We keep hearing the same thing from small machine shops that have bought their first collaborative arm: they want an electric two-finger parallel gripper from a catalogue that loads a mill or lathe without an air line. I'd like us to make one, about 400 a year. It should open 85 mm in all and grip with 200 N, counted as both fingers added together. It should carry 1 kg by friction and 4.3 kg in fingers shaped round the part. Each finger should do at least 90 mm/s. Our standard fingers should hold flat parts and round bar, upright or lying, and customers must be able to bolt on their own.

These shops are dry but dusty, so IP40 for the drive and electronics. If the arm's safety circuit cuts the power, the part must stay gripped. Still, one person must be able to drag the fingers apart, with less than 200 N on each hand. Beginners will also run the fingers into a vice at full speed, and that mustn't wreck the drive. People should see its state from any side.

It bolts to an ISO 9409-1-50-4-M6 flange and runs on 24 V, 3 A at most, through a four-pin M8 connector. Keep it within 210 mm from flange to fingertip, with a body no more than 140 x 80 mm in plan, not counting the fingers, the connector or its cable. All that hangs on the arm, fingers included, should stay under 1.8 kg. We should be able to build it for about €900 in parts and labour. We're a small precision machining firm: there's no money for moulds or dies, and two people do all the assembly.

**Design reasoning**

**What the numbers ask**

Each finger moves 42.5 mm and presses with 100 N. The grip point hangs far below any guide that fits in the body, so the finger's bending moment matters more than the force itself. The 4.3 kg part at 2 g is 84 N, or 42 N a finger, in any direction. The worst case is a crash in which one finger alone stops the drive.

**Fitting 85 mm of stroke into a short body**

Two jaws in line on one rail are the simplest layout. Even with a single 28.9 mm carriage each, they need 2 x (28.9 + 42.5) = 143 mm, over the 140 mm limit before any wall. So the jaws run side by side, on rails at y = ±20 mm, and each uses the whole length. The housing comes to 115 x 66 mm.

Two motors, one per jaw, would need no link between the jaws, but would double motor, brake and power stage. The €900 aim speaks against that. One pinion between two racks moves both jaws equally and oppositely. In a normal grip the racks' forces on it balance, so its bearings carry only the last wheel's tooth force.

**Gearing between force and speed**

The rack pinion has 20 teeth of module 0.8, a pitch radius of 8 mm. The grip needs 200 N x 8 mm = 1.6 N m. A flat brushless motor, 43 mm across and 21.6 mm long, gives 0.084 N m at 1.7 A and 3,600 rpm. At 0.88 efficiency the force needs a ratio of at least 1.6 / (0.084 x 0.88) = 21.6. At 90 mm/s the pinion turns at 107 rpm, so the speed allows at most 33.5.

Three spur stages, 19:65, 21:64 and 21:60, give 29.8. The jaws then run at 101 mm/s, and 1.3 A gives 210 N. The teeth are module 0.5 in the first two stages and 0.6 in the last. All gears are 16MnCr5, hobbed and case-hardened. The two intermediate clusters turn on polymer bushes round 3 mm hardened pins, which cost less than ball bearings and need less room.

**Holding without power, and letting go by hand**

A self-locking screw would hold without a brake, but nobody could then drag the fingers apart. Spur gears with a spring-applied brake leave that open. The brake gives 0.14 N m at motor speed, which is 0.14 x 29.8 / 0.008 = 520 N at the racks. Behind the motor it would add 14 mm of height and take the place of the angle sensor's magnet. It therefore stands beside the motor, with its own pinion on the first wheel. It closes on every finished grip, so the motor doesn't heat while a part is held.

A slip clutch sits in the output wheel. A disc spring squeezes the wheel between two phosphor bronze plates with 1,020 N. At a friction of 0.12 it slips at 2 x 0.12 x 1,020 N x 10.75 mm = 2.6 N m, or 325 N at the racks. That is 163 N on each hand. The same clutch limits what a crash along the jaws' travel puts on teeth and guides, because it lies between the racks and the motor's rotor.

**Guides, jaws and stops**

The grip point lies 97 mm below the balls. One carriage would have to take 9.7 N m within its own 19 mm steel body. Two size 9 carriages, 33 mm apart, turn it into 100 x 97 / 33 = 294 N each. If one finger alone slips the clutch, that becomes 955 N, against a static rating of 2,550 N.

Each base jaw ties its two carriages together and carries its rack. It is 42CrMo4 with hardened teeth, since one rack may see the full 325 N. Polyurethane buffers in the guide plate's lugs end the travel. They meet the steel jaws and not the carriages' plastic ends, and after 0.75 mm the lugs themselves stop the jaw.

**Fingers that meet in the middle**

The jaws lie 41 mm apart, but the grip faces must meet on the centre line. A diagonal foot carries each finger inwards, and the two feet pass 1.4 mm apart when shut. A post and a fingertip follow, joined by a half lap with one M5 screw and a sleeve. A worn tip can be changed alone. Crossed grooves in the grip face take round bar upright or lying.

Customers' fingers bolt to the same jaw face: two M4 threads 14 mm apart, with 6 mm centring sleeves. Feet, posts and tips are milled 6061, which keeps moving mass low.

**A body cut from billet**

At 400 a year without moulds or dies, the body's structural pieces are cut from 6061. A 3 mm partition divides the housing: gears below, motor, brake and board above. The guide plate closes the gear room and carries rails, gear pins and output bearing. Apart from the brake's bearing seat and the motor's pilot bore, the bores that set the gear centres are made in one holding in each of the two pieces. The guard round the jaws is milled acetal.

An adapter plate takes the arm's screws from below and the gripper's four M4 screws from above, outside the 68 mm spacer. The gripper therefore comes off while the adapter stays on the arm. The adapter's lobe has a capped exit for a second cable, but no hole in the cover leads to it yet.

**Power, leads and light**

One board lies under the cover. Its angle sensor faces a magnet on the rotor, which saves an encoder cable. LEDs on the board light an opal polycarbonate band that runs all round. A thermal pad takes the power stage's heat to the cover. Leads from motor, brake and connector rise through a window in the board and plug in on top, where fingers reach them. No cable runs to the moving jaws.

**Building and servicing it**

The housing gets its bearings, brake shaft and motor. The gear train and clutch are built on the guide plate, in view, and the clutch nut is set to 2.6 N m. Dowels lead the plate into the housing. The brake body goes on afterwards, so both fast pinions turn freely into mesh. Then come jaws, guard, board, band and cover. Two sleeves at the rear let cover and adapter fit only one way. With the gripper off the adapter, two screws open the board's room.

**Check against the brief**

- Stroke 85 mm: met. The buffers stand 94.5 mm apart and a jaw is 52 mm long, which leaves 42.5 mm a finger. The carriages stay on the 109 mm rails at both ends.
- Grip 200 N: 210 N by calculation, at an assumed efficiency of 0.88 and before the drag of the seals that the jaws' slots still need, which may take 10 N at most. To be tested. On very thin sheet the need is missed: the fingers' flex brings the jaws onto the shut buffers, which then take part of the force, so the sheet could slip out. Before release the base jaws' shut stop faces must be cut back by more than that flex, which is still to be measured. With the tips off, both jaws can press 0.75 mm into the buffers, and this already takes 2 x 0.75 x 0.707 = 1.06 mm of the 1.4 mm between the feet. A cut of more than 0.2 mm therefore needs a wider gap there too.
- Speed 90 mm/s: met, 101 mm/s.
- 1 kg by friction: at an assumed friction of 0.1, 2 x 0.1 x 100 N = 20 N, against 19.6 N for 1 kg at 2 g. That is too close to call met. To be tested with the grip; if parts slip, the grip faces must be roughened.
- 4.3 kg in shaped fingers: sideways, 42 N x 97 mm over the 9 mm rail width is 450 N, shared by two carriages. To be tested.
- Flat and round parts, customers' fingers: met for customers' fingers, and for bar of 6 to 36 mm, which bears on the grooves' flanks. Flat faces over 14 mm wide and 12 mm high bear on the four corners between the grooves, about 3 x 2.4 mm each. Smaller ones bear only on edges; if a trial shows that they tilt, the fingertips need narrower grooves. Very thin sheet is missed, as said under the grip.
- Hold without power: the brake holds more than the clutch passes. If power fails during a grip, capacitors must keep the motor pressing until the brake closes. To be tested.
- Opening by hand: 163 N a hand plus guide friction and the drag of the slots' seals, to be tested.
- Crash at full speed: to be tested. With one finger blocked, the rack's force on the overhung pinion alone puts roughly 540 N on the lower output bearing, its hardest case. With the wheel's tooth force added, this must still be checked against the bearing's static rating. A crash across the jaws' travel bypasses the clutch; what guides and finger joints then take is still to be worked out.
- Height 210 mm: met, 190.5 mm. Plan 140 x 80 mm: met, 124.5 x 72 mm over the adapter.
- Mass 1.8 kg: estimated at about 1.6 kg with fingers, spacer, flange screws and plug. To be weighed.
- Flange, connector and 24 V: met, with four M6 screws on a 50 mm circle, a 31.5 mm spigot and a four-pin M8 connector. Peak current is estimated at 2.5 A of the 3 A allowed, to be tested.
- IP40: missed at the racks; designed for in the gear and motor rooms, to be tested. The jaws' slots are open, so dust and chips can reach the rails and racks. The racks belong to the drive, so before release the slots must be closed to a 1 mm wire. The seal for this is still to be worked out: it must part round the moving jaws and drag by 10 N at most, and inside the guard it has only 0.85 mm under the carriage screws' heads. The guard's grease hole is 0.9 mm wide and takes a 0.8 mm needle; at 3 mm it would let the wire in.
- State visible from any side: the light band shows 2.4 mm high on all four sides. Its brightness in a lit shop is to be tested.
- €900: not costed, and nor are the hours that two people need to assemble 400 a year. Both must be worked out before release. One motor, bought guides, plain bushes and no tooling serve the cost aim.

Two more margins are thin. The clutch slips at 325 N and the motor's peak is 308 N, so every clutch must be set individually. The clutch nut's corners pass the second wheel by 0.3 mm.

The model doesn't have the changes due before release yet: the base jaws' shut stop faces aren't cut back, and the jaws' slots have no seals.

design.py (build123d, millimetres) builds the pieces and their assembly, and ends with product, the parts list, where each made piece names the folder of its shop programs. Its other words: bodies: what moves as one, the first standing still; joins: how the copies of a body hold; joints: a tree, each at 0 in the pose drawn; stops: copies that meet at the end of a range; couples: gears, screws, belts and cables; cables: drawn only; order: each copy with the way it comes from, and how far; show: about six seconds of the product at work; stands: false if it is held, hung or bolted down; mounted: what a wall, door or bench holds; hosted: borne by the machine named in part_of; part_of: the larger machine; yearly: how many are made in a year; spec: the ratings, loads, sizes and flows of such a product; drives: what moves each axis; tools: tool points with their payload. Part 1 of 2:

FILE: design.py
"""Servo-electric two-finger parallel gripper, 85 mm stroke, 200 N."""
import math

from build123d import *


# ---- Stroke
STROKE, OPENING = 85, 18.5
JAW_X = OPENING / 2

# ---- Outside
LENGTH, DEPTH, CORNER_R = 115, 66, 5
GUARD_H, HOUSING_H, BAND_H, COVER_T, ADAPTER_T, SPACER_H = 13, 58, 2.5, 3.5, 10, 9
GROOVE_DROPS, GROOVE_W = (5, 11), 1.3
GROOVE_DEEP = 0.5
LEAD = 0.3  # lead-in of bores and shaft ends

# ---- Fingers; x is measured from the grip face
TIP_H, LAP_H, POST_H, FOOT_T = 65, 23, 40, 11
POST_IN, POST_T, FINGER_W, FINGER_EDGE = 11, 22, 24, 2
LAP_X, POST_OUT = POST_IN + POST_T / 2, POST_IN + POST_T
LAP_GAP = 0.1  # at the shoulders of the half lap
TIP_NOSE_R, TIP_KNEE_R, TIP_BLEND_R, GRIP_FACE_H = 5, 20, 5, 24
GRIP_Z, NOTCH_W, NOTCH_DEEP, NOTCH_R = 13.5, 12, 2.1, 2.6
VEE_W, VEE_DEEP, VEE_R = 14, 2.5, 2.6
TIP_HEAD_D, TIP_HEAD_DEEP = 9, 5.2
FOOT_TOE, FOOT_HEEL, FOOT_HALF_W, FOOT_EDGE, FOOT_R, FOOT_TOP_R = -14, 15, 7.5, 2.5, 4, 5
FOOT_RUN_OUT = 4  # the foot's chamfer ends this far from the post's corners
POST_SCREW_Y = 6
HEAD_D, HEAD_DEEP = 7.5, 4.5  # counterbore of the M4 screws
SLEEVE_D, SLEEVE_BORE, SLEEVE_H, SLEEVE_SEAT = 6, 4.3, 5, 2.6  # centring sleeves
LAP_SLEEVE_D, LAP_SLEEVE_BORE, LAP_SEAT_TIP, LAP_SEAT_POST = 8, 5.3, 1.5, 3.6

# ---- Base jaws and guides
TRACK_Y, JAW_L, JAW_W, JAW_R, JAW_PROUD, JAW_SCREW_X = 20.5, 23, 8, 2, 1.5, 7
SLOT_W, SLOT_DEEP, SLOT_R, GUARD_R, GREASE_D = 9, 7.5, 1, 4, 0.9  # the grease hole takes a 0.8 mm needle, but no 1 mm wire
JAW_NECK_H, JAW_T, JAW_LEDGE = 6.5, 5.5, 0.8  # the screws take 2.5 of the carriages' 3 mm threads
RAIL_Y, RAIL_W, RAIL_H, RAIL_L, RAIL_PITCH, RAIL_HOLE_COUNT = 20, 9, 6.5, 109, 20, 6  # size 9 miniature rail, tapped M4
CARRIAGE_L, CARRIAGE_W, CARRIAGE_H, GUIDE_H, CARRIAGE_HOLES = 28.9, 20, 8, 10, (10, 15)  # MGN9C
CARRIAGE_X, CARRIAGE_PITCH = -STROKE / 4, 33  # two carriages a jaw take the finger's moment as a couple
JAW_STOP, JAW_NOTCH_R, JAW_CHAMFER, JAW_HOLE_D, JAW_HOLE_X = 26, 3.2, 5, 10, (-38, -25)  # the stop faces lie JAW_STOP to each side of CARRIAGE_X
BUFFER_D, BUFFER_H, BUFFER_Y, BUFFER_POCKET_D, BUFFER_GIVE = 6, 5.7, 10.5, 5.7, 0.75
STOP_X = STROKE / 4 + JAW_STOP

# ---- Housing, guide plate and guard inside
WALL, POCKET_R, PLAY = 2, 5.2, 0.1
IN_X, IN_Y = LENGTH / 2 - WALL, DEPTH / 2 - WALL
LIP_T, LIP_H = 0.8, 1.5
PLATE_T, RIB_H, RIB_Y = 4.5, 1.5, RAIL_Y - RAIL_W / 2
LUG_H, LUG_Y, LUG_R, LUG_HEAD_H, LUG_NOSE = 17, 15, 2, 6.7, 2  # T-shaped lugs reach down between the carriages to the steel jaws
WAIST_Y = RAIL_Y - CARRIAGE_W / 2 - 0.4  # what hangs between the carriages stays within this
BEARING_BOSS_H, CLUTCH_ROOM_D, CLUTCH_ROOM_DEEP = 3.3, 25, 2.3
GEAR_ROOM_H, PARTITION_T, DECK_T, DECK_LOBE = 16, 3, 9, 3
THIN_X, THIN_DEEP, COVER_POCKET_DEEP = (16, 44.5), 1.4, 1.7  # lightening
PLATE_POCKETS_X, PLATE_POCKET_DEEP = [(-46, -27), (14.5, 46)], 4  # lightening
PLATE_SCREW_X, PLATE_SCREW_Y, PLATE_PILLAR_R, DOWEL_X, DOWEL_BOSS_R = 48.5, 27.5, 3.2, 51, 3.5
STACK_X, STACK_Y, PILLAR_R, COVER_SCREW_Y = 50.5, 26, 4, 18
GUARD_FLOOR, GUARD_IN_R, GUARD_SCREW_X, GUARD_BOSS_R = 2.5, 3.2, 50, 3.8  # the guard's screws go into the lugs
BAND_W = 3
STACK_SLEEVE_H, STACK_SEAT = 12, 3  # one sleeve passes from the housing through the cover into the adapter

# ---- Heights above the fingertips
Z_POST = TIP_H - LAP_H
Z_FOOT = Z_POST + POST_H
Z_JAW = Z_FOOT + FOOT_T
Z_GUARD = Z_JAW + JAW_PROUD
Z_HOUSING = Z_GUARD + GUARD_H
Z_BAND = Z_HOUSING + HOUSING_H
Z_COVER = Z_BAND + BAND_H
Z_ADAPTER = Z_COVER + COVER_T
Z_SPACER = Z_ADAPTER + ADAPTER_T
Z_CARRIAGE = Z_JAW + JAW_NECK_H + JAW_T
Z_PLATE = Z_CARRIAGE + GUIDE_H
Z_GEARS = Z_PLATE + PLATE_T
Z_PARTITION = Z_GEARS + GEAR_ROOM_H
Z_MOTOR = Z_PARTITION + PARTITION_T
Z_DECK = Z_PARTITION + DECK_T
BOARD_T, BOARD_DROP = 1.6, 1.5
Z_BOARD = Z_BAND - BOARD_DROP

# ---- Gear train: (module, teeth); 65/19 x 64/21 x 60/21 = 29.8
MOTOR_PINION, FIRST_WHEEL = (0.5, 19), (0.5, 65)
FIRST_PINION, SECOND_WHEEL = (0.5, 21), (0.5, 64)
SECOND_PINION, OUTPUT_WHEEL = (0.6, 21), (0.6, 60)
RACK_PINION = (0.8, 20)
PRESSURE_ANGLE, BACKLASH, RACK_BACKLASH = 20, 0.03, 0.08  # backlash comes off each tooth
SECOND_WAY, FIRST_WAY, MOTOR_WAY, BRAKE_WAY = 154, 274, 126, -6  # from each axis to the next
PITCH_R = RACK_PINION[0] * RACK_PINION[1] / 2
RACK_PITCH, RACK_GAPS = math.pi * RACK_PINION[0], range(-19, 3)
RACK_TIP_Y = RACK_PINION[0] - PITCH_R
PRESS, PIN_PRESS, LIGHT_PRESS, JOURNAL = 0.03, 0.02, 0.012, 0.008  # interference of wheels, pins, motor pinion and bearings
SLIP, PIN_SLIP = 0.02, 0.03  # play of dowels and sleeves, and of the gear pins' tips in the partition
RING_SLIP, RING_FLOAT = 0.01, 0.3  # the upper and the brake bearings slide on their shafts
CLUSTER_H, CLUSTER_FLOAT, HUB_D, HUB_FREE_D = 14.1, 0.2, 7.5, 7.3
SECOND_PINION_W, FIRST_PINION_W, FIRST_WHEEL_W, SECOND_WHEEL_W, OUTPUT_WHEEL_W = 6.2, 4.5, 3, 3.5, 5.5
FAST_PINION_W, FAST_PINION_GAP, TOOTH_LEAD = 4, 0.5, 0.6  # motor and brake pinions, whose teeth lead into the first wheel
WHEEL_HOLES, WHEEL_HOLE_D, WHEEL_HOLE_R = 5, 6.5, 9.7  # lightening
PIN_D, PIN_L, PIN_SUNK = 3, 24, 5.2  # the gear pins are pressed to the floors of their holes in the guide plate
DOWEL_L, DOWEL_SUNK, DOWEL_HOLE, DOWEL_SLOT = 14, 7, 7.5, 4  # the dowels lead the guide plate before any journal or tooth enters
BUSH_D, BUSH_L, BUSH_FLANGE_D, BUSH_FLANGE_T, BUSH_PRESS = 4.5, 5, 7.5, 0.75, 0.04
BUSH_BORE = 3.09  # free; pressing in closes it by 0.045, which leaves 0.04 of play on an m6 pin
LOWER_BEARING, UPPER_BEARING, BRAKE_BEARING = (8, 16, 5, 10.6), (6, 13, 5, 8.2), (4, 9, 4, 5.6)  # bore, outside, width, inner ring
LOWER_RELIEF_D, UPPER_RELIEF_D, BRAKE_RELIEF_D = 13, 10.5, 7  # inside the bearings' shoulders
RACK_PINION_W, COLLAR_D, COLLAR_R, NECK_D = 7, 10.4, 1, 6.7
BRAKE_COLLAR_D, BRAKE_SHAFT_OUT, BRAKE_FLAT, BRAKE_FLAT_FROM = 5.5, 9, 0.5, 1.7
CLIP_D, CLIP_OUT, CLIP_T, CLIP_GROOVE_W = 3.2, 7, 0.6, 0.7  # DIN 6799
Z_CLUSTER = Z_GEARS + CLUSTER_FLOAT + BUSH_FLANGE_T
Z_RACK = Z_JAW + JAW_NECK_H
Z_FAST_PINION = Z_PARTITION - FAST_PINION_GAP - FAST_PINION_W

# ---- Slip clutch: a disc spring squeezes the output wheel's web between two bronze plates, which flats tie to the shaft.
# It slips at 2 faces x 0.12 x 1020 N x 10.75 mm = 2.6 N m, or 325 N at the racks; the nut is set to that torque and locked.
CLUTCH_D, CLUTCH_T, LAND_D, LAND_H = 24, 2.8, 19, 0.15
CLUTCH_GROOVE_W, CLUTCH_GROOVE_DEEP = 4, 0.3  # clears the lower bearing's outer ring
SEAT_D, SEAT_H, FLATS_AF, FLATS_PLAY, CLUTCH_BORE, CLUTCH_CORNER_R = 8, 6.3, 6.8, 0.05, 8.4, 1.1
WEB_T, RECESS_D, RECESS_R = 1.8, 30, 0.8
SPRING_D, SPRING_BORE, SPRING_T, SPRING_FREE, SPRING_FITTED = 23, 8.2, 0.9, 1.7, 1.2  # DIN 2093
NUT_H, THREAD_PAST_NUT = 4, (1.5, 1)  # M8 x 1; the thread runs on below and above the nut
Z_OUTPUT_WHEEL = Z_GEARS + 1
Z_CLUTCH = Z_OUTPUT_WHEEL - CLUTCH_T
Z_SPRING = Z_OUTPUT_WHEEL + WEB_T + CLUTCH_T
Z_NUT = Z_SPRING + SPRING_FITTED
Z_LOWER_BEARING = Z_CLUTCH - LOWER_BEARING[2]

# ---- Motor, brake and electrics
MOTOR_D, MOTOR_H, MOTOR_BASE_T, MOTOR_PILOT_D = 43, 21.6, 4.5, 12
MOTOR_JOURNAL_D, MOTOR_SHAFT_D = 5, 4  # the pinion is pressed up to the step between them
MOTOR_PCD, MOTOR_SCREW_WAY, MOTOR_LEAD_WAY, MOTOR_LEAD_Z = 22, 80, 20, 2.5
BRAKE_D, BRAKE_H, BRAKE_PCD, BRAKE_SCREW_WAY, BRAKE_LEAD_Z = 32, 14, 28, 50, 6.5
MAGNET_D, MAGNET_H, MAGNET_SUNK = 6, 2.5, 0.5
BOARD_GAP, BOARD_RIB_R = 1.2, 3.5
BOARD_SCREWS = [(-32, -26), (32, -26), (32, 26), (-8, 26)]
WINDOW_X, WINDOW_Y, WINDOW_R = (24, 38), 16, 2  # the leads come up through the board
PAD_AT, PAD_W, PAD_T, PAD_GAP = (-3.5, 11), 14, 2, 1.5  # thermal pad over the bridge
SOCKET_X, SOCKET_BACK, SOCKET_MOUTH, SOCKET_H, PLUG_OUT, POLE_PITCH = 20, -2.8, 3.3, 2, 2, 1.5  # Molex Pico-Lock 1.5
SOCKETS = {"Motor": (11, 5), "Supply": (-2, 4), "Brake": (-13, 2)}  # y and poles
LEAD_T, LEAD_BEND_R = 1.4, 6  # flat leads
LEAD_CLIP_AT, LEAD_CLIP_W, LEAD_CLIP_T, LEAD_CLIP_REACH = (4, 22.5), 6, 1.2, 7  # holds the motor lead down, away from the rotor
PORT_X, PORT_Z, PORT_D, PORT_OUT = 12, 147, 8, 11  # M8 x 1 connector to IEC 61076-2-104
PORT_FLAT, PORT_CORNER_R, PORT_FLANGE_T, PORT_BACK = 3.4, 1.1, 2.5, 9  # its flat clocks it in a D-shaped hole
ELBOW_OUT, ELBOW_UP, ELBOW_THREAD = 19, 20, 6

# ---- Adapter and spacer
BULGE, BULGE_X, BULGE_BLEND_R, ADAPTER_EDGE, ADAPTER_END_R = 3, 36, 30, 0.5, 5
LOBE_OUT, LOBE_R, LOBE_RISE = 9.5, 55, 3
CAP_W, CAP_H = 16, 5
CAP_FROM, CAP_SCREW_X, CAP_R = 48, 53, 1
HOLLOW_X, HOLLOW_Y, HOLLOW_NECK, HOLLOW_DEEP = (24.5, 45, 54), 29.5, 15, 7.5
SPACER_D, SPACER_EDGE = 68, 0.5
FLANGE_PCD, SPIGOT_D, FLANGE_PIN_D = 50, 31.5, 6  # ISO 9409-1-50-4-M6
SPIGOT_H, SPIGOT_PLAY, SPACER_BORE, FLANGE_PIN_L, FLANGE_PIN_SUNK = 4, 0.03, 27, 20, 5
FLANGE_HEAD_D, FLANGE_HEAD_DEEP = 11, 6.5
KIDNEY_W, KIDNEY_R, KIDNEY_ARC, KIDNEY_DEEP, KIDNEY_WAYS = 14, 24.5, 32, 7.5, (0, 180, 270)  # lightening

THREAD_PITCH = {2: 0.4, 2.5: 0.45, 3: 0.5, 4: 0.7, 5: 0.8, 6: 1}
CLEARANCE = {2: 2.2, 2.5: 2.7, 3: 3.4, 4: 4.5, 5: 5.5, 6: 6.6}
REAM_SHORT, REAM_STOCK = 0.5, 0.1
FINE_M3 = 3.2  # the carriage screws' holes
SUNK_HEAD_D = 6.8  # countersink of an ISO 10642 M3 screw
THREAD_DEEP = {"plate": 9, "stack": 10.5, "cover": 8, "guard": 8, "board": 6.5, "post": 11}
UP = (Align.CENTER, Align.CENTER, Align.MIN)
DOWN = (Align.CENTER, Align.CENTER, Align.MAX)
TO_LEFT = (Align.MAX, Align.CENTER, Align.CENTER)
FLIP = Rot(180, 0, 0)


def polar(radius, angle, centre=(0, 0)):
    return centre[0] + radius * math.cos(math.radians(angle)), centre[1] + radius * math.sin(math.radians(angle))


def centres(a, b):
    return a[0] * (a[1] + b[1]) / 2


def tip_d(gear):
    return gear[0] * (gear[1] + 2)


def opposite(points):
    """The points, and the same again half a turn on."""
    return [*points, *((-x, -y, *rest) for x, y, *rest in points)]


def four(x, y):
    return opposite([(x, y), (-x, y)])


SECOND_AT = polar(centres(SECOND_PINION, OUTPUT_WHEEL), SECOND_WAY)
FIRST_AT = polar(centres(FIRST_PINION, SECOND_WHEEL), FIRST_WAY, SECOND_AT)
MOTOR_AT = polar(centres(MOTOR_PINION, FIRST_WHEEL), MOTOR_WAY, FIRST_AT)
BRAKE_AT = polar(centres(MOTOR_PINION, FIRST_WHEEL), BRAKE_WAY, FIRST_AT)
MOTOR_SCREWS = [polar(MOTOR_PCD / 2, MOTOR_SCREW_WAY + 120 * k, MOTOR_AT) for k in range(3)]
BRAKE_SCREWS = [polar(BRAKE_PCD / 2, BRAKE_SCREW_WAY + 120 * k, BRAKE_AT) for k in range(3)]
STACK_SCREWS = four(STACK_X, STACK_Y)
STACK_SLEEVES = [(-STACK_X, STACK_Y), (STACK_X, STACK_Y)]  # both at the rear, so cover and adapter go on one way only
COVER_SCREWS = opposite([(STACK_X, COVER_SCREW_Y)])
PLATE_SCREWS = four(PLATE_SCREW_X, PLATE_SCREW_Y)
DOWELS = opposite([(DOWEL_X, 0)])
GEAR_PINS = [FIRST_AT, SECOND_AT]
GUARD_SCREWS = opposite([(GUARD_SCREW_X, 0)])
RAIL_HOLES = [RAIL_PITCH * (k - (RAIL_HOLE_COUNT - 1) / 2) for k in range(RAIL_HOLE_COUNT)]
RAIL_SCREWS = opposite([(x, RAIL_Y) for x in RAIL_HOLES])
BUFFERS = four(STOP_X + BUFFER_D / 2, BUFFER_Y)
CARRIAGES = [(CARRIAGE_X + side * CARRIAGE_PITCH / 2, -RAIL_Y) for side in (-1, 1)]
CARRIAGE_THREADS = four(CARRIAGE_HOLES[0] / 2, CARRIAGE_HOLES[1] / 2)
CARRIAGE_SCREWS = [(a + x, b + y) for a, b in CARRIAGES for x, y in CARRIAGE_THREADS]
JAW_HOLES = [(x, -RAIL_Y) for x in JAW_HOLE_X]
WHEEL_HOLES_AT = [polar(WHEEL_HOLE_R, 360 * k / WHEEL_HOLES) for k in range(WHEEL_HOLES)]
JAW_SCREWS = [(-JAW_SCREW_X, -TRACK_Y), (JAW_SCREW_X, -TRACK_Y)]
POST_SCREWS = [(LAP_X, -POST_SCREW_Y), (LAP_X, POST_SCREW_Y)]
FLANGE_SCREWS = [polar(FLANGE_PCD / 2, 45 + 90 * k) for k in range(4)]
FLANGE_PIN = polar(FLANGE_PCD / 2, 90)


# ======== Sketches and cutters that several pieces share
def profile(corners, plane=Plane.XY):
    """A polygon; a corner's third number is its radius."""
    with BuildSketch() as sketch:
        Polygon(*[corner[:2] for corner in corners], align=None)
        for x, y, *radius in corners:
            if radius:
                fillet(sketch.vertices().sort_by_distance((x, y, 0))[0], radius[0])
    return plane * sketch.sketch


def body_outline(inset=0.0, z=0.0):
    with BuildSketch(Plane.XY.offset(z)) as sketch:
        RectangleRounded(LENGTH - 2 * inset, DEPTH - 2 * inset, CORNER_R - inset)
    return sketch.sketch


def rounded_edge(x, z, r):
    """What a corner rounding cutter takes off the upper edge at (x, z), seen along y."""
    out = math.copysign(1, x)
    return profile([(x + out, z - r - 1), (x + out, z + 1), (x - out * (r + 1), z + 1), (x - out * (r + 1), z), (x, z, r), (x, z - r - 1)], Plane.XZ)


def turned(points):
    """A solid of revolution about z, from (radius, z) corners."""
    with BuildPart() as part:
        revolve(profile(points, Plane.XZ), Axis.Z)
    return part.part


def bore(*steps, lead=LEAD):
    """A stepped hole with a lead-in, down from z = 0; each step is (diameter, depth)."""
    points, top = [(0, 0), (steps[0][0] / 2 + lead, 0)], lead
    for d, depth in steps:
        points += [(d / 2, -top), (d / 2, -depth)]
        top = depth
    return turned([*dict.fromkeys(points), (0, -top)])


def drill_depth(size, thread):
    return thread + 3 * THREAD_PITCH[size]


def tapped(size, thread, *above):
    """A blind thread and the core hole under it."""
    return bore(*above, (size, thread), (size - THREAD_PITCH[size], drill_depth(size, thread)), lead=LEAD if above else 0)


def reamed(d, depth, lead=LEAD):
    """A blind hole with a flat floor. The reamer stops short of the floor, and a pin's chamfer lies in that last part."""
    return bore((d, depth - REAM_SHORT), (round(d) - REAM_STOCK, depth), lead=lead)


def countersunk(depth):
    return bore((CLEARANCE[3], depth), lead=(SUNK_HEAD_D - CLEARANCE[3]) / 2)


def sink(cutter, points, z, turn=Rot(0, 0, 0)):
    """Takes the cutter out of the part at each point; with FLIP it enters from below."""
    with Locations(*[Pos(x, y, z) * turn for x, y in points]):
        add(cutter, mode=Mode.SUBTRACT)


def gear_outline(gear, z=0.0):
    """Involute teeth, the first one on +x."""
    module, teeth = gear
    pitch = module * teeth / 2
    base, root, tip = pitch * math.cos(math.radians(PRESSURE_ANGLE)), pitch - 1.25 * module, pitch + module
    involute = lambda r: math.tan(a := math.acos(min(base / r, 1))) - a
    half = lambda r: math.degrees((math.pi * module / 2 - BACKLASH) / (2 * pitch) + involute(pitch) - involute(r))
    start = max(base, root)
    radii = [start + (tip - start) * (k / 4) ** 1.5 for k in range(5)]
    edges = []
    for k in range(teeth):
        at, step = 360 * k / teeth, 360 / teeth
        for side in (-1, 1):
            edges.append(Edge.make_spline([Vector(*polar(r, at + side * half(r)), z) for r in radii]))
            if root < base:
                edges.append(Edge.make_line(*[(*polar(r, at + side * half(base)), z) for r in (root, base)]))
        edges.append(Edge.make_three_point_arc(*[(*polar(tip, at + side * half(tip)), z) for side in (-1, 0, 1)]))
        edges.append(Edge.make_three_point_arc(*[(*polar(root, at + a), z) for a in (half(start), step / 2, step - half(start))]))
    return Face(Wire(edges))


# ======== Housing
def room_corners(ribs=(), inset=0.0):
    """The upper room's outline, anticlockwise round the four pillars and the board's ribs."""
    x, y, r = IN_X - inset, IN_Y - inset, POCKET_R - inset
    inner = STACK_X - PILLAR_R - inset
    right, left = (p - PILLAR_R - inset for p in (COVER_SCREW_Y, STACK_Y))
    corners = []
    for side in (1, -1):
        rear = [(x, right, r), (inner, right, 3), (inner, y, r)]
        for rib_x, rib_y in sorted(((side * a, side * b) for a, b in ribs if side * b > 0), reverse=True):
            a, b, tip, foot = rib_x + BOARD_RIB_R, rib_x - BOARD_RIB_R, rib_y - BOARD_RIB_R, POCKET_R
            rear += [(a, y, foot), (a, tip, 2.5), (b, tip, 2.5), (b, y, foot)]
        rear += [(-inner, y, r), (-inner, left, 3), (-x, left, r)]
        corners += [(side * a, side * b, c) for a, b, c in rear]
    return corners


def bay_outline(inset=0.0, z=0.0):
    return profile([(x, y, POCKET_R) for x, y in four(IN_X - inset, IN_Y - inset)], Plane.XY.offset(z))


def gear_room(z=0.0):
    """Runs round the two dowels' bosses and the four pillars that carry the guide plate."""
    boss_x, boss_y, r = DOWEL_X - DOWEL_BOSS_R, DOWEL_BOSS_R, POCKET_R
    x, y = PLATE_SCREW_X - PLATE_PILLAR_R, PLATE_SCREW_Y - PLATE_PILLAR_R
    return profile(opposite([(IN_X, -boss_y, r), (boss_x, -boss_y, 2), (boss_x, boss_y, 2), (IN_X, boss_y, r), (IN_X, y, r), (x, y, 1), (x, IN_Y, r),
                             (-x, IN_Y, r), (-x, y, 1), (-IN_X, y, r)]), Plane.XY.offset(z))


def board_room(z=0.0, inset=0.0):
    return profile(room_corners(inset=inset), Plane.XY.offset(z))


def motor_room(z=0.0):
    return profile(room_corners(BOARD_SCREWS), Plane.XY.offset(z))


def rounded_box(xs, half, z=0.0):
    return profile([(xs[0], -half, POCKET_R), (xs[1], -half, POCKET_R), (xs[1], half, POCKET_R), (xs[0], half, POCKET_R)], Plane.XY.offset(z))


def deck_outline(z=0.0):
    """The raised floor that carries the output shaft's upper bearing, and the brake on three lobes."""
    (ax, ay), (bx, by), (cx, _) = BRAKE_SCREWS
    lobe, boss, r = DECK_LOBE, UPPER_BEARING[1] / 2 + 2, POCKET_R
    left, right, foot, waist = cx - lobe, cx + lobe, r + PLAY, BRAKE_AT[1] - BRAKE_BEARING[1] / 2 - lobe
    return profile([(left - foot, -IN_Y - 1), (right + foot, -IN_Y - 1), (right + foot, -IN_Y), (right, -IN_Y, r), (right, BRAKE_AT[1], r), (ax + lobe, ay - 1, 2), (ax + lobe, boss, 8),
                    (-boss, boss, 7), (-boss, -5, r), (bx - lobe, by + 2, 2), (bx - lobe, by - lobe, 2), (left, waist, r), (left, -IN_Y, r), (left - foot, -IN_Y)], Plane.XY.offset(z))


def flatted_hole(d, flat, corner_r, sides):
    """A round hole with a flat on each of the sides along x."""
    with BuildSketch() as hole:
        Circle(d / 2)
        with Locations(*[(side * (flat + d / 2), 0) for side in sides]):
            Rectangle(d, d, mode=Mode.SUBTRACT)
        fillet([v for v in hole.vertices() if abs(v.Y) > PLAY], corner_r)
    return hole.sketch


def port_hole():
    return flatted_hole(PORT_D + 2 * PLAY, PORT_FLAT + FLATS_PLAY, PORT_CORNER_R, [1])


def make_housing():
    gears, partition, floor, deck, board = (z - Z_HOUSING for z in (Z_GEARS, Z_PARTITION, Z_MOTOR, Z_DECK, Z_BOARD))
    with BuildPart() as housing:
        extrude(body_outline(), HOUSING_H)
        extrude(body_outline(WALL - LIP_T), -LIP_H)  # lip for the guard
        for drop in GROOVE_DROPS:
            z = HOUSING_H - drop - GROOVE_W / 2
            extrude(body_outline(-1, z) - body_outline(GROOVE_DEEP, z), GROOVE_W, mode=Mode.SUBTRACT)
        extrude(bay_outline(z=-LIP_H), LIP_H + gears, mode=Mode.SUBTRACT)
        extrude(gear_room(gears), GEAR_ROOM_H, mode=Mode.SUBTRACT)
        extrude(rounded_box(THIN_X, IN_Y - 0.5, partition), THIN_DEEP, mode=Mode.SUBTRACT)
        extrude(motor_room(floor), board - floor, mode=Mode.SUBTRACT)
        extrude(board_room(board), BOARD_DROP, mode=Mode.SUBTRACT)
        extrude(deck_outline(floor), deck - floor)
        # from the jaw side
        sink(tapped(3, THREAD_DEEP["plate"]), PLATE_SCREWS, gears, FLIP)
        sink(reamed(PIN_D - PIN_PRESS, DOWEL_SUNK), DOWELS, gears, FLIP)
        sink(bore((PIN_D + PIN_SLIP, PARTITION_T), lead=2 * LEAD), GEAR_PINS, partition, FLIP)
        sink(bore((UPPER_BEARING[1] - JOURNAL, UPPER_BEARING[2]), (UPPER_RELIEF_D, UPPER_BEARING[2] + 1)), [(0, 0)], partition, FLIP)
        sink(countersunk(PARTITION_T), MOTOR_SCREWS, partition, FLIP)
        # from the flange side
        sink(bore((MOTOR_PILOT_D, PARTITION_T)), [MOTOR_AT], floor)
        sink(bore((BRAKE_BEARING[1] - JOURNAL, 2 * BRAKE_BEARING[2]), (BRAKE_RELIEF_D, DECK_T)), [BRAKE_AT], deck)
        sink(bore((2, DECK_T), lead=0), BRAKE_SCREWS, deck)
        sink(bore((2.5, PARTITION_T), lead=0), [LEAD_CLIP_AT], floor)
        sink(tapped(2.5, THREAD_DEEP["board"]), BOARD_SCREWS, board)
        sink(tapped(3, THREAD_DEEP["cover"]), COVER_SCREWS, HOUSING_H)
        sink(tapped(4, THREAD_DEEP["stack"]), STACK_SCREWS, HOUSING_H)
        sink(bore((SLEEVE_D, STACK_SEAT)), STACK_SLEEVES, HOUSING_H)
        extrude(Plane.XZ.offset(-DEPTH / 2) * Pos(PORT_X, PORT_Z - Z_HOUSING) * port_hole(), WALL, dir=(0, -1, 0), mode=Mode.SUBTRACT)
    return housing.part


def lug_outline(z=0.0):
    """A stop lug's head; the jaw meets its face once the buffer has given way. Its nose, between the racks, is the guard screw's boss."""
    face, end, r = STOP_X + BUFFER_GIVE, IN_X - PLAY, GUARD_BOSS_R
    return profile([(face, -LUG_Y, LUG_R), (end, -LUG_Y), (end, LUG_Y), (face, LUG_Y, LUG_R),
                    (face, r, POCKET_R), (face - LUG_NOSE, 0, r), (face, -r, POCKET_R)], Plane.XY.offset(z))


def dowel_slot(z=0.0):
    """One dowel locates the plate in a round hole; the other only clocks it, in this slot."""
    with BuildSketch(Plane.XY.offset(z)) as slot:
        with Locations(DOWELS[1]):
            SlotOverall(DOWEL_SLOT, PIN_D + SLIP)
    return slot.sketch


def make_guide_plate():
    floor, seat = PLATE_T - CLUTCH_ROOM_DEEP, Z_LOWER_BEARING - Z_PLATE
    with BuildPart() as plate:
        extrude(bay_outline(PLAY), PLATE_T)
        Box(2 * (IN_X - PLAY), 2 * RIB_Y, RIB_H, align=DOWN)  # both rails bear on this rib
        for turn in (0, 180):
            extrude(Rot(0, 0, turn) * lug_outline(-LUG_H), LUG_H, dir=(0, 0, 1))
        with Locations(*[(0, side * (WAIST_Y + RIB_Y / 2), -RIB_H) for side in (-1, 1)]):  # the carriages pass over the lugs' heads
            Box(LENGTH, RIB_Y, LUG_H - LUG_HEAD_H - RIB_H, align=DOWN, mode=Mode.SUBTRACT)
        Cylinder(WAIST_Y, BEARING_BOSS_H, align=DOWN)
        for xs in PLATE_POCKETS_X:
            extrude(rounded_box(xs, RIB_Y - 1, PLATE_T), -PLATE_POCKET_DEEP, mode=Mode.SUBTRACT)
        sink(bore((BUFFER_POCKET_D, BUFFER_H)), BUFFERS, -LUG_H, FLIP)
        sink(tapped(3, THREAD_DEEP["guard"]), GUARD_SCREWS, -LUG_H, FLIP)
        sink(bore((CLUTCH_ROOM_D, CLUTCH_ROOM_DEEP), lead=0), [(0, 0)], PLATE_T)
        sink(bore((LOWER_BEARING[1] - JOURNAL, floor - seat), (LOWER_RELIEF_D, floor + BEARING_BOSS_H)), [(0, 0)], floor)
        sink(reamed(PIN_D - PIN_PRESS, PIN_SUNK), GEAR_PINS, PLATE_T)
        sink(reamed(PIN_D + SLIP, DOWEL_HOLE, 2 * LEAD), DOWELS[:1], PLATE_T)
        extrude(dowel_slot(PLATE_T), -DOWEL_HOLE, mode=Mode.SUBTRACT)
        chamfer(plate.faces().sort_by(Axis.Z)[-1].inner_wires().sort_by_distance((*DOWELS[1], PLATE_T))[0].edges(), 2 * LEAD)
        sink(bore((CLEARANCE[4], PLATE_T)), RAIL_SCREWS, PLATE_T)
        sink(bore((CLEARANCE[3], PLATE_T)), PLATE_SCREWS, PLATE_T)
    return plate.part


def guard_room(z=0.0):
    return profile([(x, y, GUARD_IN_R) for x, y in four(IN_X, IN_Y)], Plane.XY.offset(z))


def guard_floor(z=0.0):
    """Runs round the two pads that bear on the lugs."""
    x, y, r = GUARD_SCREW_X - GUARD_BOSS_R, GUARD_BOSS_R, GUARD_IN_R
    return profile([(a, b, r) for a, b in opposite([(IN_X, -IN_Y), (IN_X, -y), (x, -y), (x, y), (IN_X, y), (IN_X, IN_Y)])], Plane.XY.offset(z))


def make_edge_guard():
    boss_h = Z_PLATE - LUG_H - Z_GUARD
    with BuildPart() as guard:
        extrude(body_outline(), GUARD_H)
        fillet(guard.edges().group_by(Axis.Z)[0], GUARD_R)
        extrude(guard_room(boss_h), GUARD_H, mode=Mode.SUBTRACT)
        extrude(guard_floor(GUARD_FLOOR), boss_h - GUARD_FLOOR, mode=Mode.SUBTRACT)
        extrude(body_outline(WALL - LIP_T - PLAY, GUARD_H - LIP_H - 2 * PLAY), 2 * LIP_H, mode=Mode.SUBTRACT)  # rebate for the housing's lip
        for y in (-TRACK_Y, TRACK_Y):
            a, b = y - SLOT_W / 2, y + SLOT_W / 2
            extrude(profile([(a, -1), (b, -1), (b, SLOT_DEEP, SLOT_R), (a, SLOT_DEEP, SLOT_R)], Plane.YZ), LENGTH, both=True, mode=Mode.SUBTRACT)
        sink(countersunk(boss_h), GUARD_SCREWS, 0, FLIP)
        sink(bore((GREASE_D, GUARD_FLOOR)), [(0, 0)], 0, FLIP)
    return guard.part


def make_light_band():
    with BuildPart() as band:
        extrude(body_outline(), BAND_H - PLAY)  # the screws clamp through the cover's feet, not through the plastic
        extrude(body_outline(BAND_W), BAND_H, mode=Mode.SUBTRACT)
    return band.part


def cover_feet():
    """The feet that stand on the housing's pillars and centre the light band."""
    with BuildSketch() as feet:
        with Locations(*opposite([(-STACK_X, STACK_Y)])):
            Circle(PILLAR_R - PLAY)
        with Locations(*opposite([(STACK_X, (STACK_Y + COVER_SCREW_Y) / 2)])):
            SlotCenterToCenter(STACK_Y - COVER_SCREW_Y, 2 * (PILLAR_R - PLAY), rotation=90)
    return feet.sketch


def cover_pocket():
    return rounded_box((PILLAR_R + 0.5 - STACK_X, STACK_X - PILLAR_R - 0.5), DEPTH / 2 - BAND_W - 0.5)


def heat_boss():
    with BuildSketch() as boss:
        with Locations(PAD_AT):
            RectangleRounded(PAD_W, PAD_W, 2)
    return boss.sketch


HEAT_BOSS_H = Z_COVER - Z_BOARD - BOARD_T - PAD_GAP


def make_top_cover():
    with BuildPart() as cover:
        extrude(body_outline(), COVER_T)
        chamfer(cover.edges().group_by(Axis.Z)[-1], LEAD)
        extrude(cover_feet(), -BAND_H)
        extrude(cover_pocket(), COVER_POCKET_DEEP, mode=Mode.SUBTRACT)
        extrude(Pos(0, 0, COVER_POCKET_DEEP) * heat_boss(), -COVER_POCKET_DEEP - HEAT_BOSS_H)
        sink(bore((CLEARANCE[4], COVER_T + BAND_H)), STACK_SCREWS, COVER_T)
        sink(bore((SLEEVE_D, COVER_T + BAND_H)), STACK_SLEEVES, COVER_T)
        sink(countersunk(COVER_T + BAND_H), COVER_SCREWS, COVER_T)
    return cover.part


# ======== Adapter
def adapter_outline():
    x, y = LENGTH / 2, DEPTH / 2
    apex = x + LOBE_OUT
    corner = y - 0.6
    lobe_end = apex - LOBE_R + math.sqrt(LOBE_R**2 - corner**2)
    with BuildSketch() as plan:
        with BuildLine():
            Polyline((lobe_end, corner), (BULGE_X, y + BULGE), (-BULGE_X, y + BULGE), (-x, corner),
                     (-x, -corner), (-BULGE_X, -y - BULGE), (BULGE_X, -y - BULGE), (lobe_end, -corner))
            ThreePointArc((lobe_end, -corner), (apex, 0), (lobe_end, corner))
        make_face()
        fillet([v for v in plan.vertices() if abs(v.X) > BULGE_X + 1], CORNER_R)
        fillet([v for v in plan.vertices() if abs(abs(v.X) - BULGE_X) < PLAY], BULGE_BLEND_R)
    return plan.sketch


def adapter_skin():
    """Adapter plate and cable cap as one body: undercut along both bulges, and sloped under the lobe."""
    x, y = LENGTH / 2, DEPTH / 2
    with BuildPart() as skin:
        extrude(adapter_outline(), ADAPTER_T)
        chamfer(skin.edges().group_by(Axis.Z)[-1], ADAPTER_EDGE)
        extrude(rounded_edge(-x, ADAPTER_T, ADAPTER_END_R), DEPTH, both=True, mode=Mode.SUBTRACT)
        for side in (-1, 1):
            extrude(profile([(side * y, 0), (side * (y + 2 * BULGE), 0), (side * (y + 2 * BULGE), 2 * BULGE)], Plane.YZ), LENGTH, both=True, mode=Mode.SUBTRACT)
        extrude(profile([(x, 0), (x + 2 * LOBE_OUT, 0), (x + 2 * LOBE_OUT, 2 * LOBE_RISE)], Plane.XZ), DEPTH, both=True, mode=Mode.SUBTRACT)
    return skin.part


def hollows():
    """Two pockets that lighten the adapter; the left one reaches out between the corner screws."""
    (near, far, end), y, neck, r = HOLLOW_X, HOLLOW_Y, HOLLOW_NECK, POCKET_R
    left = [(-near, -y, r), (-near, y, r), (-far, y, r), (-far, neck, 3), (-end, neck, r), (-end, -neck, r), (-far, -neck, 3), (-far, -y, r)]
    return profile(left) + profile([(near, -y, r), (far, -y, r), (far, y, r), (near, y, r)])


def make_adapter_plate():
    with BuildPart() as adapter:
        add(adapter_skin())
        extrude(hollows(), HOLLOW_DEEP, mode=Mode.SUBTRACT)
        with Locations((HOLLOW_X[0], 0, 0)):  # the spare cable way
            Box(LENGTH, CAP_W, CAP_H, align=(Align.MIN, Align.CENTER, Align.MIN), mode=Mode.SUBTRACT)
        sink(bore((SPIGOT_D, ADAPTER_T), lead=0.5), [(0, 0)], ADAPTER_T)
        sink(reamed(FLANGE_PIN_D - PIN_PRESS, FLANGE_PIN_SUNK), [FLANGE_PIN], ADAPTER_T)  # the dowel is pressed to its floor
        sink(bore((HEAD_D, HEAD_DEEP), (CLEARANCE[4], ADAPTER_T), lead=0), STACK_SCREWS, ADAPTER_T)
        sink(bore((3, ADAPTER_T), lead=0), [(CAP_SCREW_X, 0)], ADAPTER_T)
        sink(bore((FLANGE_HEAD_D, FLANGE_HEAD_DEEP), (CLEARANCE[6], ADAPTER_T)), FLANGE_SCREWS, 0, FLIP)
        sink(bore((SLEEVE_D, STACK_SEAT + 3 * PLAY)), STACK_SLEEVES, 0, FLIP)
    return adapter.part


def cap_outline():
    half, apex = CAP_W / 2 - PLAY, LENGTH / 2 + LOBE_OUT
    end = apex - LOBE_R + math.sqrt(LOBE_R**2 - half**2)
    with BuildSketch() as plan:
        with BuildLine():
            Polyline((end, half), (CAP_FROM, half), (CAP_FROM, -half), (end, -half))
            ThreePointArc((end, -half), (apex, 0), (end, half))
        make_face()
        fillet(plan.vertices().group_by(Axis.X)[0], CAP_R)
    return plan.sketch


def make_cable_cap():
    x = LENGTH / 2
    with BuildPart() as cap:
        extrude(cap_outline(), CAP_H)
        extrude(profile([(x, 0), (x + 2 * LOBE_OUT, 0), (x + 2 * LOBE_OUT, 2 * LOBE_RISE)], Plane.XZ), CAP_W, both=True, mode=Mode.SUBTRACT)
        sink(countersunk(CAP_H), [(CAP_SCREW_X, 0)], 0, FLIP)
    return cap.part


def kidneys():
    with BuildSketch() as pockets:
        for way in KIDNEY_WAYS:
            SlotArc(Edge.make_circle(KIDNEY_R, start_angle=way - KIDNEY_ARC / 2, end_angle=way + KIDNEY_ARC / 2), KIDNEY_W)
    return pockets.sketch


def make_flange_spacer():
    r, spigot, hole, top, c = SPACER_D / 2, (SPIGOT_D - SPIGOT_PLAY) / 2, SPACER_BORE / 2, SPACER_H + SPIGOT_H, SPACER_EDGE
    with BuildPart() as spacer:
        revolve(profile([(hole, -SPIGOT_H), (spigot - c, -SPIGOT_H), (spigot, c - SPIGOT_H), (spigot, 0), (r - c, 0), (r, c), (r, SPACER_H - c),
                         (r - c, SPACER_H), (spigot, SPACER_H), (spigot, top - c), (spigot - c, top), (hole, top)], Plane.XZ), Axis.Z)
        sink(bore((CLEARANCE[6], SPACER_H)), FLANGE_SCREWS, SPACER_H)
        extrude(kidneys(), KIDNEY_DEEP, dir=(0, 0, 1), mode=Mode.SUBTRACT)
        sink(bore((FLANGE_PIN_D + SLIP, SPACER_H)), [FLANGE_PIN], SPACER_H)
    return spacer.part


# ======== Jaws and fingers
JAW_TAIL, JAW_NOSE = CARRIAGE_X - JAW_STOP, CARRIAGE_X + JAW_STOP


def jaw_outline(z=0.0):
    """The plate that ties both carriages together; its tail and the notch beside the neck are the stop faces."""
    end, inner, outer = JAW_L / 2, JAW_W / 2 - TRACK_Y, -RAIL_Y - CARRIAGE_W / 2
    return profile([(JAW_TAIL, RACK_TIP_Y), (JAW_TAIL, outer, JAW_R), (end - JAW_CHAMFER, outer, JAW_R), (end, outer + JAW_CHAMFER, JAW_R), (end, inner, JAW_R),
                    (JAW_NOSE, inner, JAW_NOTCH_R), (JAW_NOSE, RACK_TIP_Y)], Plane.XY.offset(z))


def jaw_neck():
    return profile([(x, y - TRACK_Y, JAW_R) for x, y in four(JAW_L / 2, JAW_W / 2)])


LEDGE_Y = CARRIAGE_W / 2 - RAIL_Y


def make_base_jaw():
    module, slope, top = RACK_PINION[0], math.tan(math.radians(PRESSURE_ANGLE)), JAW_NECK_H + JAW_T
    gap = (RACK_PITCH / 2 + RACK_BACKLASH) / 2
    root, mouth = gap - 1.25 * module * slope, gap + 1.2 * module * slope
    with BuildPart() as jaw:
        extrude(jaw_neck(), JAW_NECK_H)
        extrude(jaw_outline(JAW_NECK_H), JAW_T)
        extrude(profile([(JAW_TAIL, LEDGE_Y), (JAW_NOSE, LEDGE_Y), (JAW_NOSE, RACK_TIP_Y), (JAW_TAIL, RACK_TIP_Y)], Plane.XY.offset(top)), JAW_LEDGE)
        with BuildSketch(Plane.XY.offset(JAW_NECK_H)):
            with Locations(*[(k * RACK_PITCH, -PITCH_R) for k in RACK_GAPS]):
                Polygon((-root, -1.25 * module), (root, -1.25 * module), (mouth, 1.2 * module), (-mouth, 1.2 * module), align=None)
        extrude(amount=JAW_T + JAW_LEDGE, mode=Mode.SUBTRACT)
        sink(bore((SLEEVE_D, SLEEVE_H / 2), (4, top)), JAW_SCREWS, 0, FLIP)
        sink(bore((FINE_M3, JAW_T), lead=0), CARRIAGE_SCREWS, top)
        sink(bore((JAW_HOLE_D, JAW_T), lead=0), JAW_HOLES, top)  # lightening
    return jaw.part


FOOT_FRONT = -TRACK_Y - FOOT_HALF_W
FOOT_CORNERS = [(POST_IN + FINGER_EDGE, FINGER_W / 2), (FOOT_TOE, FINGER_W / 2 - POST_IN - FINGER_EDGE + FOOT_TOE, FOOT_R), (FOOT_TOE, FOOT_FRONT, FOOT_R),
                (FOOT_HEEL, FOOT_FRONT, FOOT_R), (POST_OUT, FINGER_EDGE - FINGER_W / 2), (POST_OUT, FINGER_W / 2 - FINGER_EDGE), (POST_OUT - FINGER_EDGE, FINGER_W / 2)]
FOOT_EDGE_ENDS = [polar(FOOT_RUN_OUT, 225, (POST_IN, FINGER_W / 2 - FINGER_EDGE)), polar(FOOT_RUN_OUT, 225, (POST_OUT - FINGER_EDGE, -FINGER_W / 2))]
FOOT_CUTTER_OFF = 1  # how far outside the foot the chamfer's cone runs out


def make_finger_foot():
    (ax, ay), (bx, by) = FOOT_EDGE_ENDS
    a, b = polar(FOOT_CUTTER_OFF, 135, (ax, ay)), polar(FOOT_CUTTER_OFF, -45, (bx, by))
    pad = profile([a, polar(12, -45, a), polar(12, 135, b), b, polar(20, 45, b), polar(30, 45, a)])
    with BuildPart() as foot:
        extrude(profile(FOOT_CORNERS), FOOT_T)
        chamfer(foot.edges().group_by(Axis.Z)[0], FOOT_EDGE)
        extrude(pad & profile(FOOT_CORNERS), FOOT_EDGE)  # the post's seat keeps its square edge
        with Locations(a, b):
            Cone(FOOT_EDGE + FOOT_CUTTER_OFF, 0, FOOT_EDGE + FOOT_CUTTER_OFF, align=UP, mode=Mode.SUBTRACT)
        extrude(rounded_edge(POST_OUT, FOOT_T, FOOT_TOP_R), DEPTH, both=True, mode=Mode.SUBTRACT)
        sink(bore((HEAD_D, HEAD_DEEP), (CLEARANCE[4], FOOT_T), lead=0), JAW_SCREWS, 0, FLIP)
        sink(bore((SLEEVE_D, SLEEVE_SEAT)), JAW_SCREWS, FOOT_T)
        sink(bore((HEAD_D, HEAD_DEEP), (CLEARANCE[4], FOOT_T)), POST_SCREWS, FOOT_T)
        sink(bore((SLEEVE_D, SLEEVE_SEAT)), POST_SCREWS, 0, FLIP)
    return foot.part


def post_half(low):
    """One half of the post across the finger (y, z), from its chamfered end at low to the foot."""
    w, c = FINGER_W / 2, FINGER_EDGE
    return [(-w, POST_H), (-w, low + c), (c - w, low), (w - c, low), (w, low + c), (w, POST_H)]


def make_finger_post():
    with BuildPart() as post:
        extrude(profile(post_half(LAP_GAP), Plane.YZ.offset(LAP_X)), POST_T / 2)
        extrude(profile(post_half(LAP_H + LAP_GAP), Plane.YZ.offset(LAP_X)), -POST_T / 2)
        for end in (0, -1):
            chamfer([e for e in post.faces().sort_by(Axis.X)[end].edges() if e.center().Z < POST_H - PLAY], FINGER_EDGE)
        sink(tapped(4, THREAD_DEEP["post"], (SLEEVE_D, SLEEVE_H / 2)), POST_SCREWS, POST_H)
        sink(bore((TIP_HEAD_D, TIP_HEAD_DEEP), (CLEARANCE[5], POST_T / 2), lead=0), [(POST_OUT, 0)], LAP_H / 2, Rot(0, 90, 0))
        sink(bore((LAP_SLEEVE_D, LAP_SEAT_POST)), [(LAP_X, 0)], LAP_H / 2, Rot(0, -90, 0))
    return post.part


def tip_corners():
    """The fingertip's side view (x, z) before the lap is cut; both slants are at 45 degrees."""
    c, drop = FINGER_EDGE, TIP_NOSE_R * math.sqrt(2)
    return [(POST_IN, TIP_H - c), (POST_IN, GRIP_FACE_H + POST_IN, TIP_BLEND_R + 0.2), (0, GRIP_FACE_H, TIP_BLEND_R),
            (0, GRIP_Z + NOTCH_W / 2), (NOTCH_DEEP, GRIP_Z, NOTCH_R), (0, GRIP_Z - NOTCH_W / 2), (0, -drop, TIP_NOSE_R),
            (POST_OUT, POST_OUT - drop, TIP_KNEE_R), (POST_OUT, Z_POST - c), (POST_OUT - c, Z_POST), (POST_OUT - c, TIP_H), (POST_IN + c, TIP_H)]


def vee_corners():
    return [(-1, -VEE_W / 2), (0, -VEE_W / 2), (VEE_DEEP, 0, VEE_R), (0, VEE_W / 2), (-1, VEE_W / 2)]


def make_fingertip():
    w, c = FINGER_W / 2, FINGER_EDGE
    with BuildPart() as tip:
        extrude(profile(tip_corners(), Plane.XZ), w, both=True)
        chamfer(tip.edges().group_by(Axis.Y)[0] + tip.edges().group_by(Axis.Y)[-1], c)
        lap = [(-w - 1, Z_POST - c - 1), (c - w, Z_POST), (w - c, Z_POST), (w + 1, Z_POST - c - 1), (w + 1, TIP_H + 1), (-w - 1, TIP_H + 1)]
        extrude(profile(lap, Plane.YZ.offset(LAP_X)), POST_T, mode=Mode.SUBTRACT)
        extrude(profile(vee_corners()), GRIP_FACE_H + POST_IN, mode=Mode.SUBTRACT)
        sink(bore((LAP_SLEEVE_D, LAP_SEAT_TIP), (5, POST_T / 2)), [(LAP_X, 0)], Z_POST + LAP_H / 2, Rot(0, 90, 0))
    return tip.part


# ======== Gears and shafts; blanks are (diameter, upper z) from the lower end up
def shaft_corners(steps, hole=0.0, blend=0.0, nose=LEAD, thread=0):
    """steps: (diameter, upper end), from z = 0. Ends, hole and press seats have a lead-in, and nose is that of the lower end;
    blend rounds the corner above the first step; the step numbered thread ends in a 45 degree start."""
    points, low, before = [], 0, 0
    for d, high in steps:
        points += [(d / 2, low + LEAD * (0 < before - d < 2 * LEAD)), (d / 2, high)]
        low, before = high, d
    if blend:
        points[2] += (blend,)
    if thread:
        (major, end), (neck, _) = points[2 * thread + 1:2 * thread + 3]
        points[2 * thread + 1] = (major, end - major + neck)
    (first, _), (last, top) = points[0], points[-1]
    outside = [(first - nose, 0), (first, nose), *points[1:-1], (last, top - LEAD), (last - LEAD, top)]
    r = hole / 2
    return [(r + LEAD, 0), *outside, (r + LEAD, top), (r, top - LEAD), (r, LEAD)] if hole else [(0, 0), *outside, (0, top)]


def cut_teeth(gear, low, width):
    with BuildSketch(Plane.XY.offset(low)) as blank:
        Circle(tip_d(gear) / 2 + 1)
    extrude(blank.sketch - gear_outline(gear, low), width, dir=(0, 0, 1), mode=Mode.SUBTRACT)


def geared(steps, gear, low, width, hole=0.0, **form):
    """A turned blank with teeth cut in its largest step, which stands a hair over the tips."""
    with BuildPart() as part:
        revolve(profile(shaft_corners([(d + 0.02 * (d == tip_d(gear)), z) for d, z in steps], hole, **form), Plane.XZ), Axis.Z)
        cut_teeth(gear, low, width)
    return part.part

OUTPUT_STEPS = [(d, z - Z_RACK) for d, z in (
    (tip_d(RACK_PINION), Z_RACK + RACK_PINION_W), (COLLAR_D, Z_LOWER_BEARING), (LOWER_BEARING[0] + JOURNAL, Z_CLUTCH - PLAY), (SEAT_D - SLIP, Z_CLUTCH + SEAT_H),
    (SEAT_D, Z_NUT + NUT_H + THREAD_PAST_NUT[1]), (NECK_D, Z_PARTITION - RING_FLOAT), (UPPER_BEARING[0] - RING_SLIP, Z_PARTITION + UPPER_BEARING[2]))]
OUTPUT_FORM = {"blend": COLLAR_R, "thread": 4}
OUTPUT_THREAD = (OUTPUT_STEPS[4][1], Z_NUT - THREAD_PAST_NUT[0] - Z_RACK)
FLATS_FROM = Z_CLUTCH - 2 * PLAY - Z_RACK
OUTPUT_WHEEL_STEPS = [(tip_d(OUTPUT_WHEEL), OUTPUT_WHEEL_W)]
SECOND_PINION_STEPS = [(tip_d(SECOND_PINION), SECOND_PINION_W), (HUB_D + PRESS, SECOND_PINION_W + SECOND_WHEEL_W), (HUB_FREE_D, CLUSTER_H)]
FIRST_PINION_STEPS = [(HUB_FREE_D, SECOND_PINION_W), (tip_d(FIRST_PINION), SECOND_PINION_W + FIRST_PINION_W), (HUB_D + PRESS, CLUSTER_H)]
SECOND_WHEEL_STEPS = [(tip_d(SECOND_WHEEL), SECOND_WHEEL_W)]
FIRST_WHEEL_STEPS = [(tip_d(FIRST_WHEEL), FIRST_WHEEL_W)]
MOTOR_PINION_STEPS = [(tip_d(MOTOR_PINION), FAST_PINION_W)]
BRAKE_STEPS = [(tip_d(MOTOR_PINION), FAST_PINION_W), (BRAKE_COLLAR_D, Z_DECK - 2 * BRAKE_BEARING[2] - Z_FAST_PINION), (BRAKE_BEARING[0] - RING_SLIP, Z_DECK + BRAKE_SHAFT_OUT - Z_FAST_PINION)]


def make_output_shaft():
    with BuildPart() as shaft:
        add(geared(OUTPUT_STEPS, RACK_PINION, 0, RACK_PINION_W, **OUTPUT_FORM))
        with Locations(*opposite([(FLATS_AF / 2 + SEAT_D / 2, 0, FLATS_FROM)])):
            Box(SEAT_D, SEAT_D, OUTPUT_THREAD[0] - FLATS_FROM, align=UP, mode=Mode.SUBTRACT)
    return shaft.part


def make_output_wheel():
    r = RECESS_D / 2
    with BuildPart() as wheel:
        add(geared(OUTPUT_WHEEL_STEPS, OUTPUT_WHEEL, 0, OUTPUT_WHEEL_W, SEAT_D))
        revolve(profile([(0, WEB_T), (r, WEB_T, RECESS_R), (r, OUTPUT_WHEEL_W), (0, OUTPUT_WHEEL_W)], Plane.XZ), Axis.Z, mode=Mode.SUBTRACT)
    return wheel.part


def clutch_hole():
    return flatted_hole(CLUTCH_BORE, (FLATS_AF + FLATS_PLAY) / 2, CLUTCH_CORNER_R, [-1, 1])


def make_clutch_plate():
    """Its back lies on z = 0; only the land at the rim rubs on the wheel."""
    r, land, hub, c = CLUTCH_D / 2, LAND_D / 2, LOWER_BEARING[3] / 2, LAND_H
    with BuildPart() as plate:
        revolve(profile([(0, 0), (r, 0), (r, CLUTCH_T - c), (r - c, CLUTCH_T), (land, CLUTCH_T), (land - c, CLUTCH_T - c), (0, CLUTCH_T - c)], Plane.XZ), Axis.Z)
        with BuildSketch():
            Circle(hub + CLUTCH_GROOVE_W)
            Circle(hub, mode=Mode.SUBTRACT)
        extrude(amount=CLUTCH_GROOVE_DEEP, mode=Mode.SUBTRACT)
        extrude(clutch_hole(), CLUTCH_T, mode=Mode.SUBTRACT)
    return plate.part


def lightened_wheel(steps, gear, width):
    with BuildPart() as wheel:
        add(geared(steps, gear, 0, width, HUB_D))
        sink(bore((WHEEL_HOLE_D, width), lead=0), WHEEL_HOLES_AT, width)
    return wheel.part


def make_second_pinion():
    return geared(SECOND_PINION_STEPS, SECOND_PINION, 0, SECOND_PINION_W, BUSH_D)


def make_second_wheel():
    return lightened_wheel(SECOND_WHEEL_STEPS, SECOND_WHEEL, SECOND_WHEEL_W)


def make_first_pinion():
    return geared(FIRST_PINION_STEPS, FIRST_PINION, SECOND_PINION_W, FIRST_PINION_W, BUSH_D)


def make_first_wheel():
    return lightened_wheel(FIRST_WHEEL_STEPS, FIRST_WHEEL, FIRST_WHEEL_W)


def make_motor_pinion():
    return geared(MOTOR_PINION_STEPS, MOTOR_PINION, 0, FAST_PINION_W, MOTOR_SHAFT_D - LIGHT_PRESS, nose=TOOTH_LEAD)


def make_brake_shaft():
    deck, r = Z_DECK - Z_FAST_PINION, BRAKE_BEARING[0] / 2
    with BuildPart() as shaft:
        add(geared(BRAKE_STEPS, MOTOR_PINION, 0, FAST_PINION_W, nose=TOOTH_LEAD))
        revolve(profile([(CLIP_D / 2, deck), (r + 1, deck), (r + 1, deck + CLIP_GROOVE_W), (CLIP_D / 2, deck + CLIP_GROOVE_W)], Plane.XZ), Axis.Z, mode=Mode.SUBTRACT)
        with Locations((r - BRAKE_FLAT, 0, deck + BRAKE_FLAT_FROM)):
            Box(r, 2 * r, BRAKE_SHAFT_OUT, align=(Align.MIN, Align.CENTER, Align.MIN), mode=Mode.SUBTRACT)
    return shaft.part


def board_outline():
    window = profile([(x, side * WINDOW_Y, WINDOW_R) for x, side in zip((*WINDOW_X, *WINDOW_X[::-1]), (-1, -1, 1, 1))])
    return board_room(inset=BOARD_GAP) - window


def make_controller_board():
    with BuildPart() as board:
        extrude(board_outline(), BOARD_T)
        sink(bore((CLEARANCE[2.5], BOARD_T), lead=0), BOARD_SCREWS, BOARD_T)
    return board.part


# ======== Bought parts, to their catalogue sizes; motor and brake are typical of their size
def socket_screw(d, length, head, key, key_deep):
    """head: its (radius, z) corners; the shank points to -z."""
    c, top = 0.12 * d, max(z for _, z in head)
    with BuildPart() as screw:
        revolve(profile([(0, -length), (d / 2 - c, -length), (d / 2, c - length), *head, (0, top)], Plane.XZ), Axis.Z)
        with BuildSketch(Plane.XY.offset(top)):
            RegularPolygon(key / 2, 6, major_radius=False)
        extrude(amount=-key_deep, mode=Mode.SUBTRACT)
    return screw.part


def make_cap_screw(d, length):
    """ISO 4762"""
    head, key = {2: (3.8, 1.5), 4: (7, 3), 5: (8.5, 4), 6: (10, 5)}[d]
    return socket_screw(d, length, [(d / 2, 0), (head / 2, 0), (head / 2, 0.9 * d), (0.45 * head, d)], key, 0.55 * d)


def make_button_screw(d, length):
    """ISO 7380"""
    head, high, key = {2.5: (4.7, 1.4, 1.5), 3: (5.7, 1.65, 2), 4: (7.6, 2.2, 2.5)}[d]
    return socket_screw(d, length, [(d / 2, 0), (head / 2, 0), (head / 2, 0.15 * high), (0.455 * head, 0.4 * high), (0.23 * head, high)], key, 0.6 * high)


def make_sunk_screw(length):
    """ISO 10642 M3"""
    return socket_screw(3, length, [(1.5, -1.86), (3.36, 0)], 2, 1.3)


def make_dowel(d, length):
    r, c = d / 2, {3: 0.5, 6: 0.6}[d]
    return turned([(0, 0), (r - c, 0), (r, c), (r, length - c), (r - c, length), (0, length)])


def make_sleeve(d, hole, length=SLEEVE_H):
    r = (d - SLIP) / 2
    return turned([(hole / 2, 0), (r - LEAD, 0), (r, LEAD), (r, length - LEAD), (r - LEAD, length), (hole / 2, length)])


def make_inner_ring(bearing):
    d, _, w, ring = bearing
    return turned([(d / 2, 0), (ring / 2, 0), (ring / 2, w), (d / 2, w)])


def make_outer_ring(bearing):
    _, d, w, ring = bearing
    r, hole = d / 2, ring / 2 + 0.15
    return turned([(hole, 0), (r - LEAD, 0), (r, LEAD), (r, w - LEAD), (r - LEAD, w), (hole, w)])


def make_bush():
    hole, r, flange = BUSH_BORE / 2, (BUSH_D + BUSH_PRESS) / 2, BUSH_FLANGE_D / 2
    return turned([(hole, -BUSH_FLANGE_T), (flange, -BUSH_FLANGE_T), (flange, 0), (r, 0), (r, BUSH_L - BUSH_FLANGE_T), (hole, BUSH_L - BUSH_FLANGE_T)])


def make_disc_spring():
    """As fitted, with a narrow land at each bearing edge."""
    r, hole, rise, land = SPRING_D / 2, SPRING_BORE / 2, SPRING_FITTED - SPRING_T, 0.5
    return turned([(hole, rise), (r - land, 0), (r, 0), (r, SPRING_T), (hole + land, SPRING_FITTED), (hole, SPRING_FITTED)])
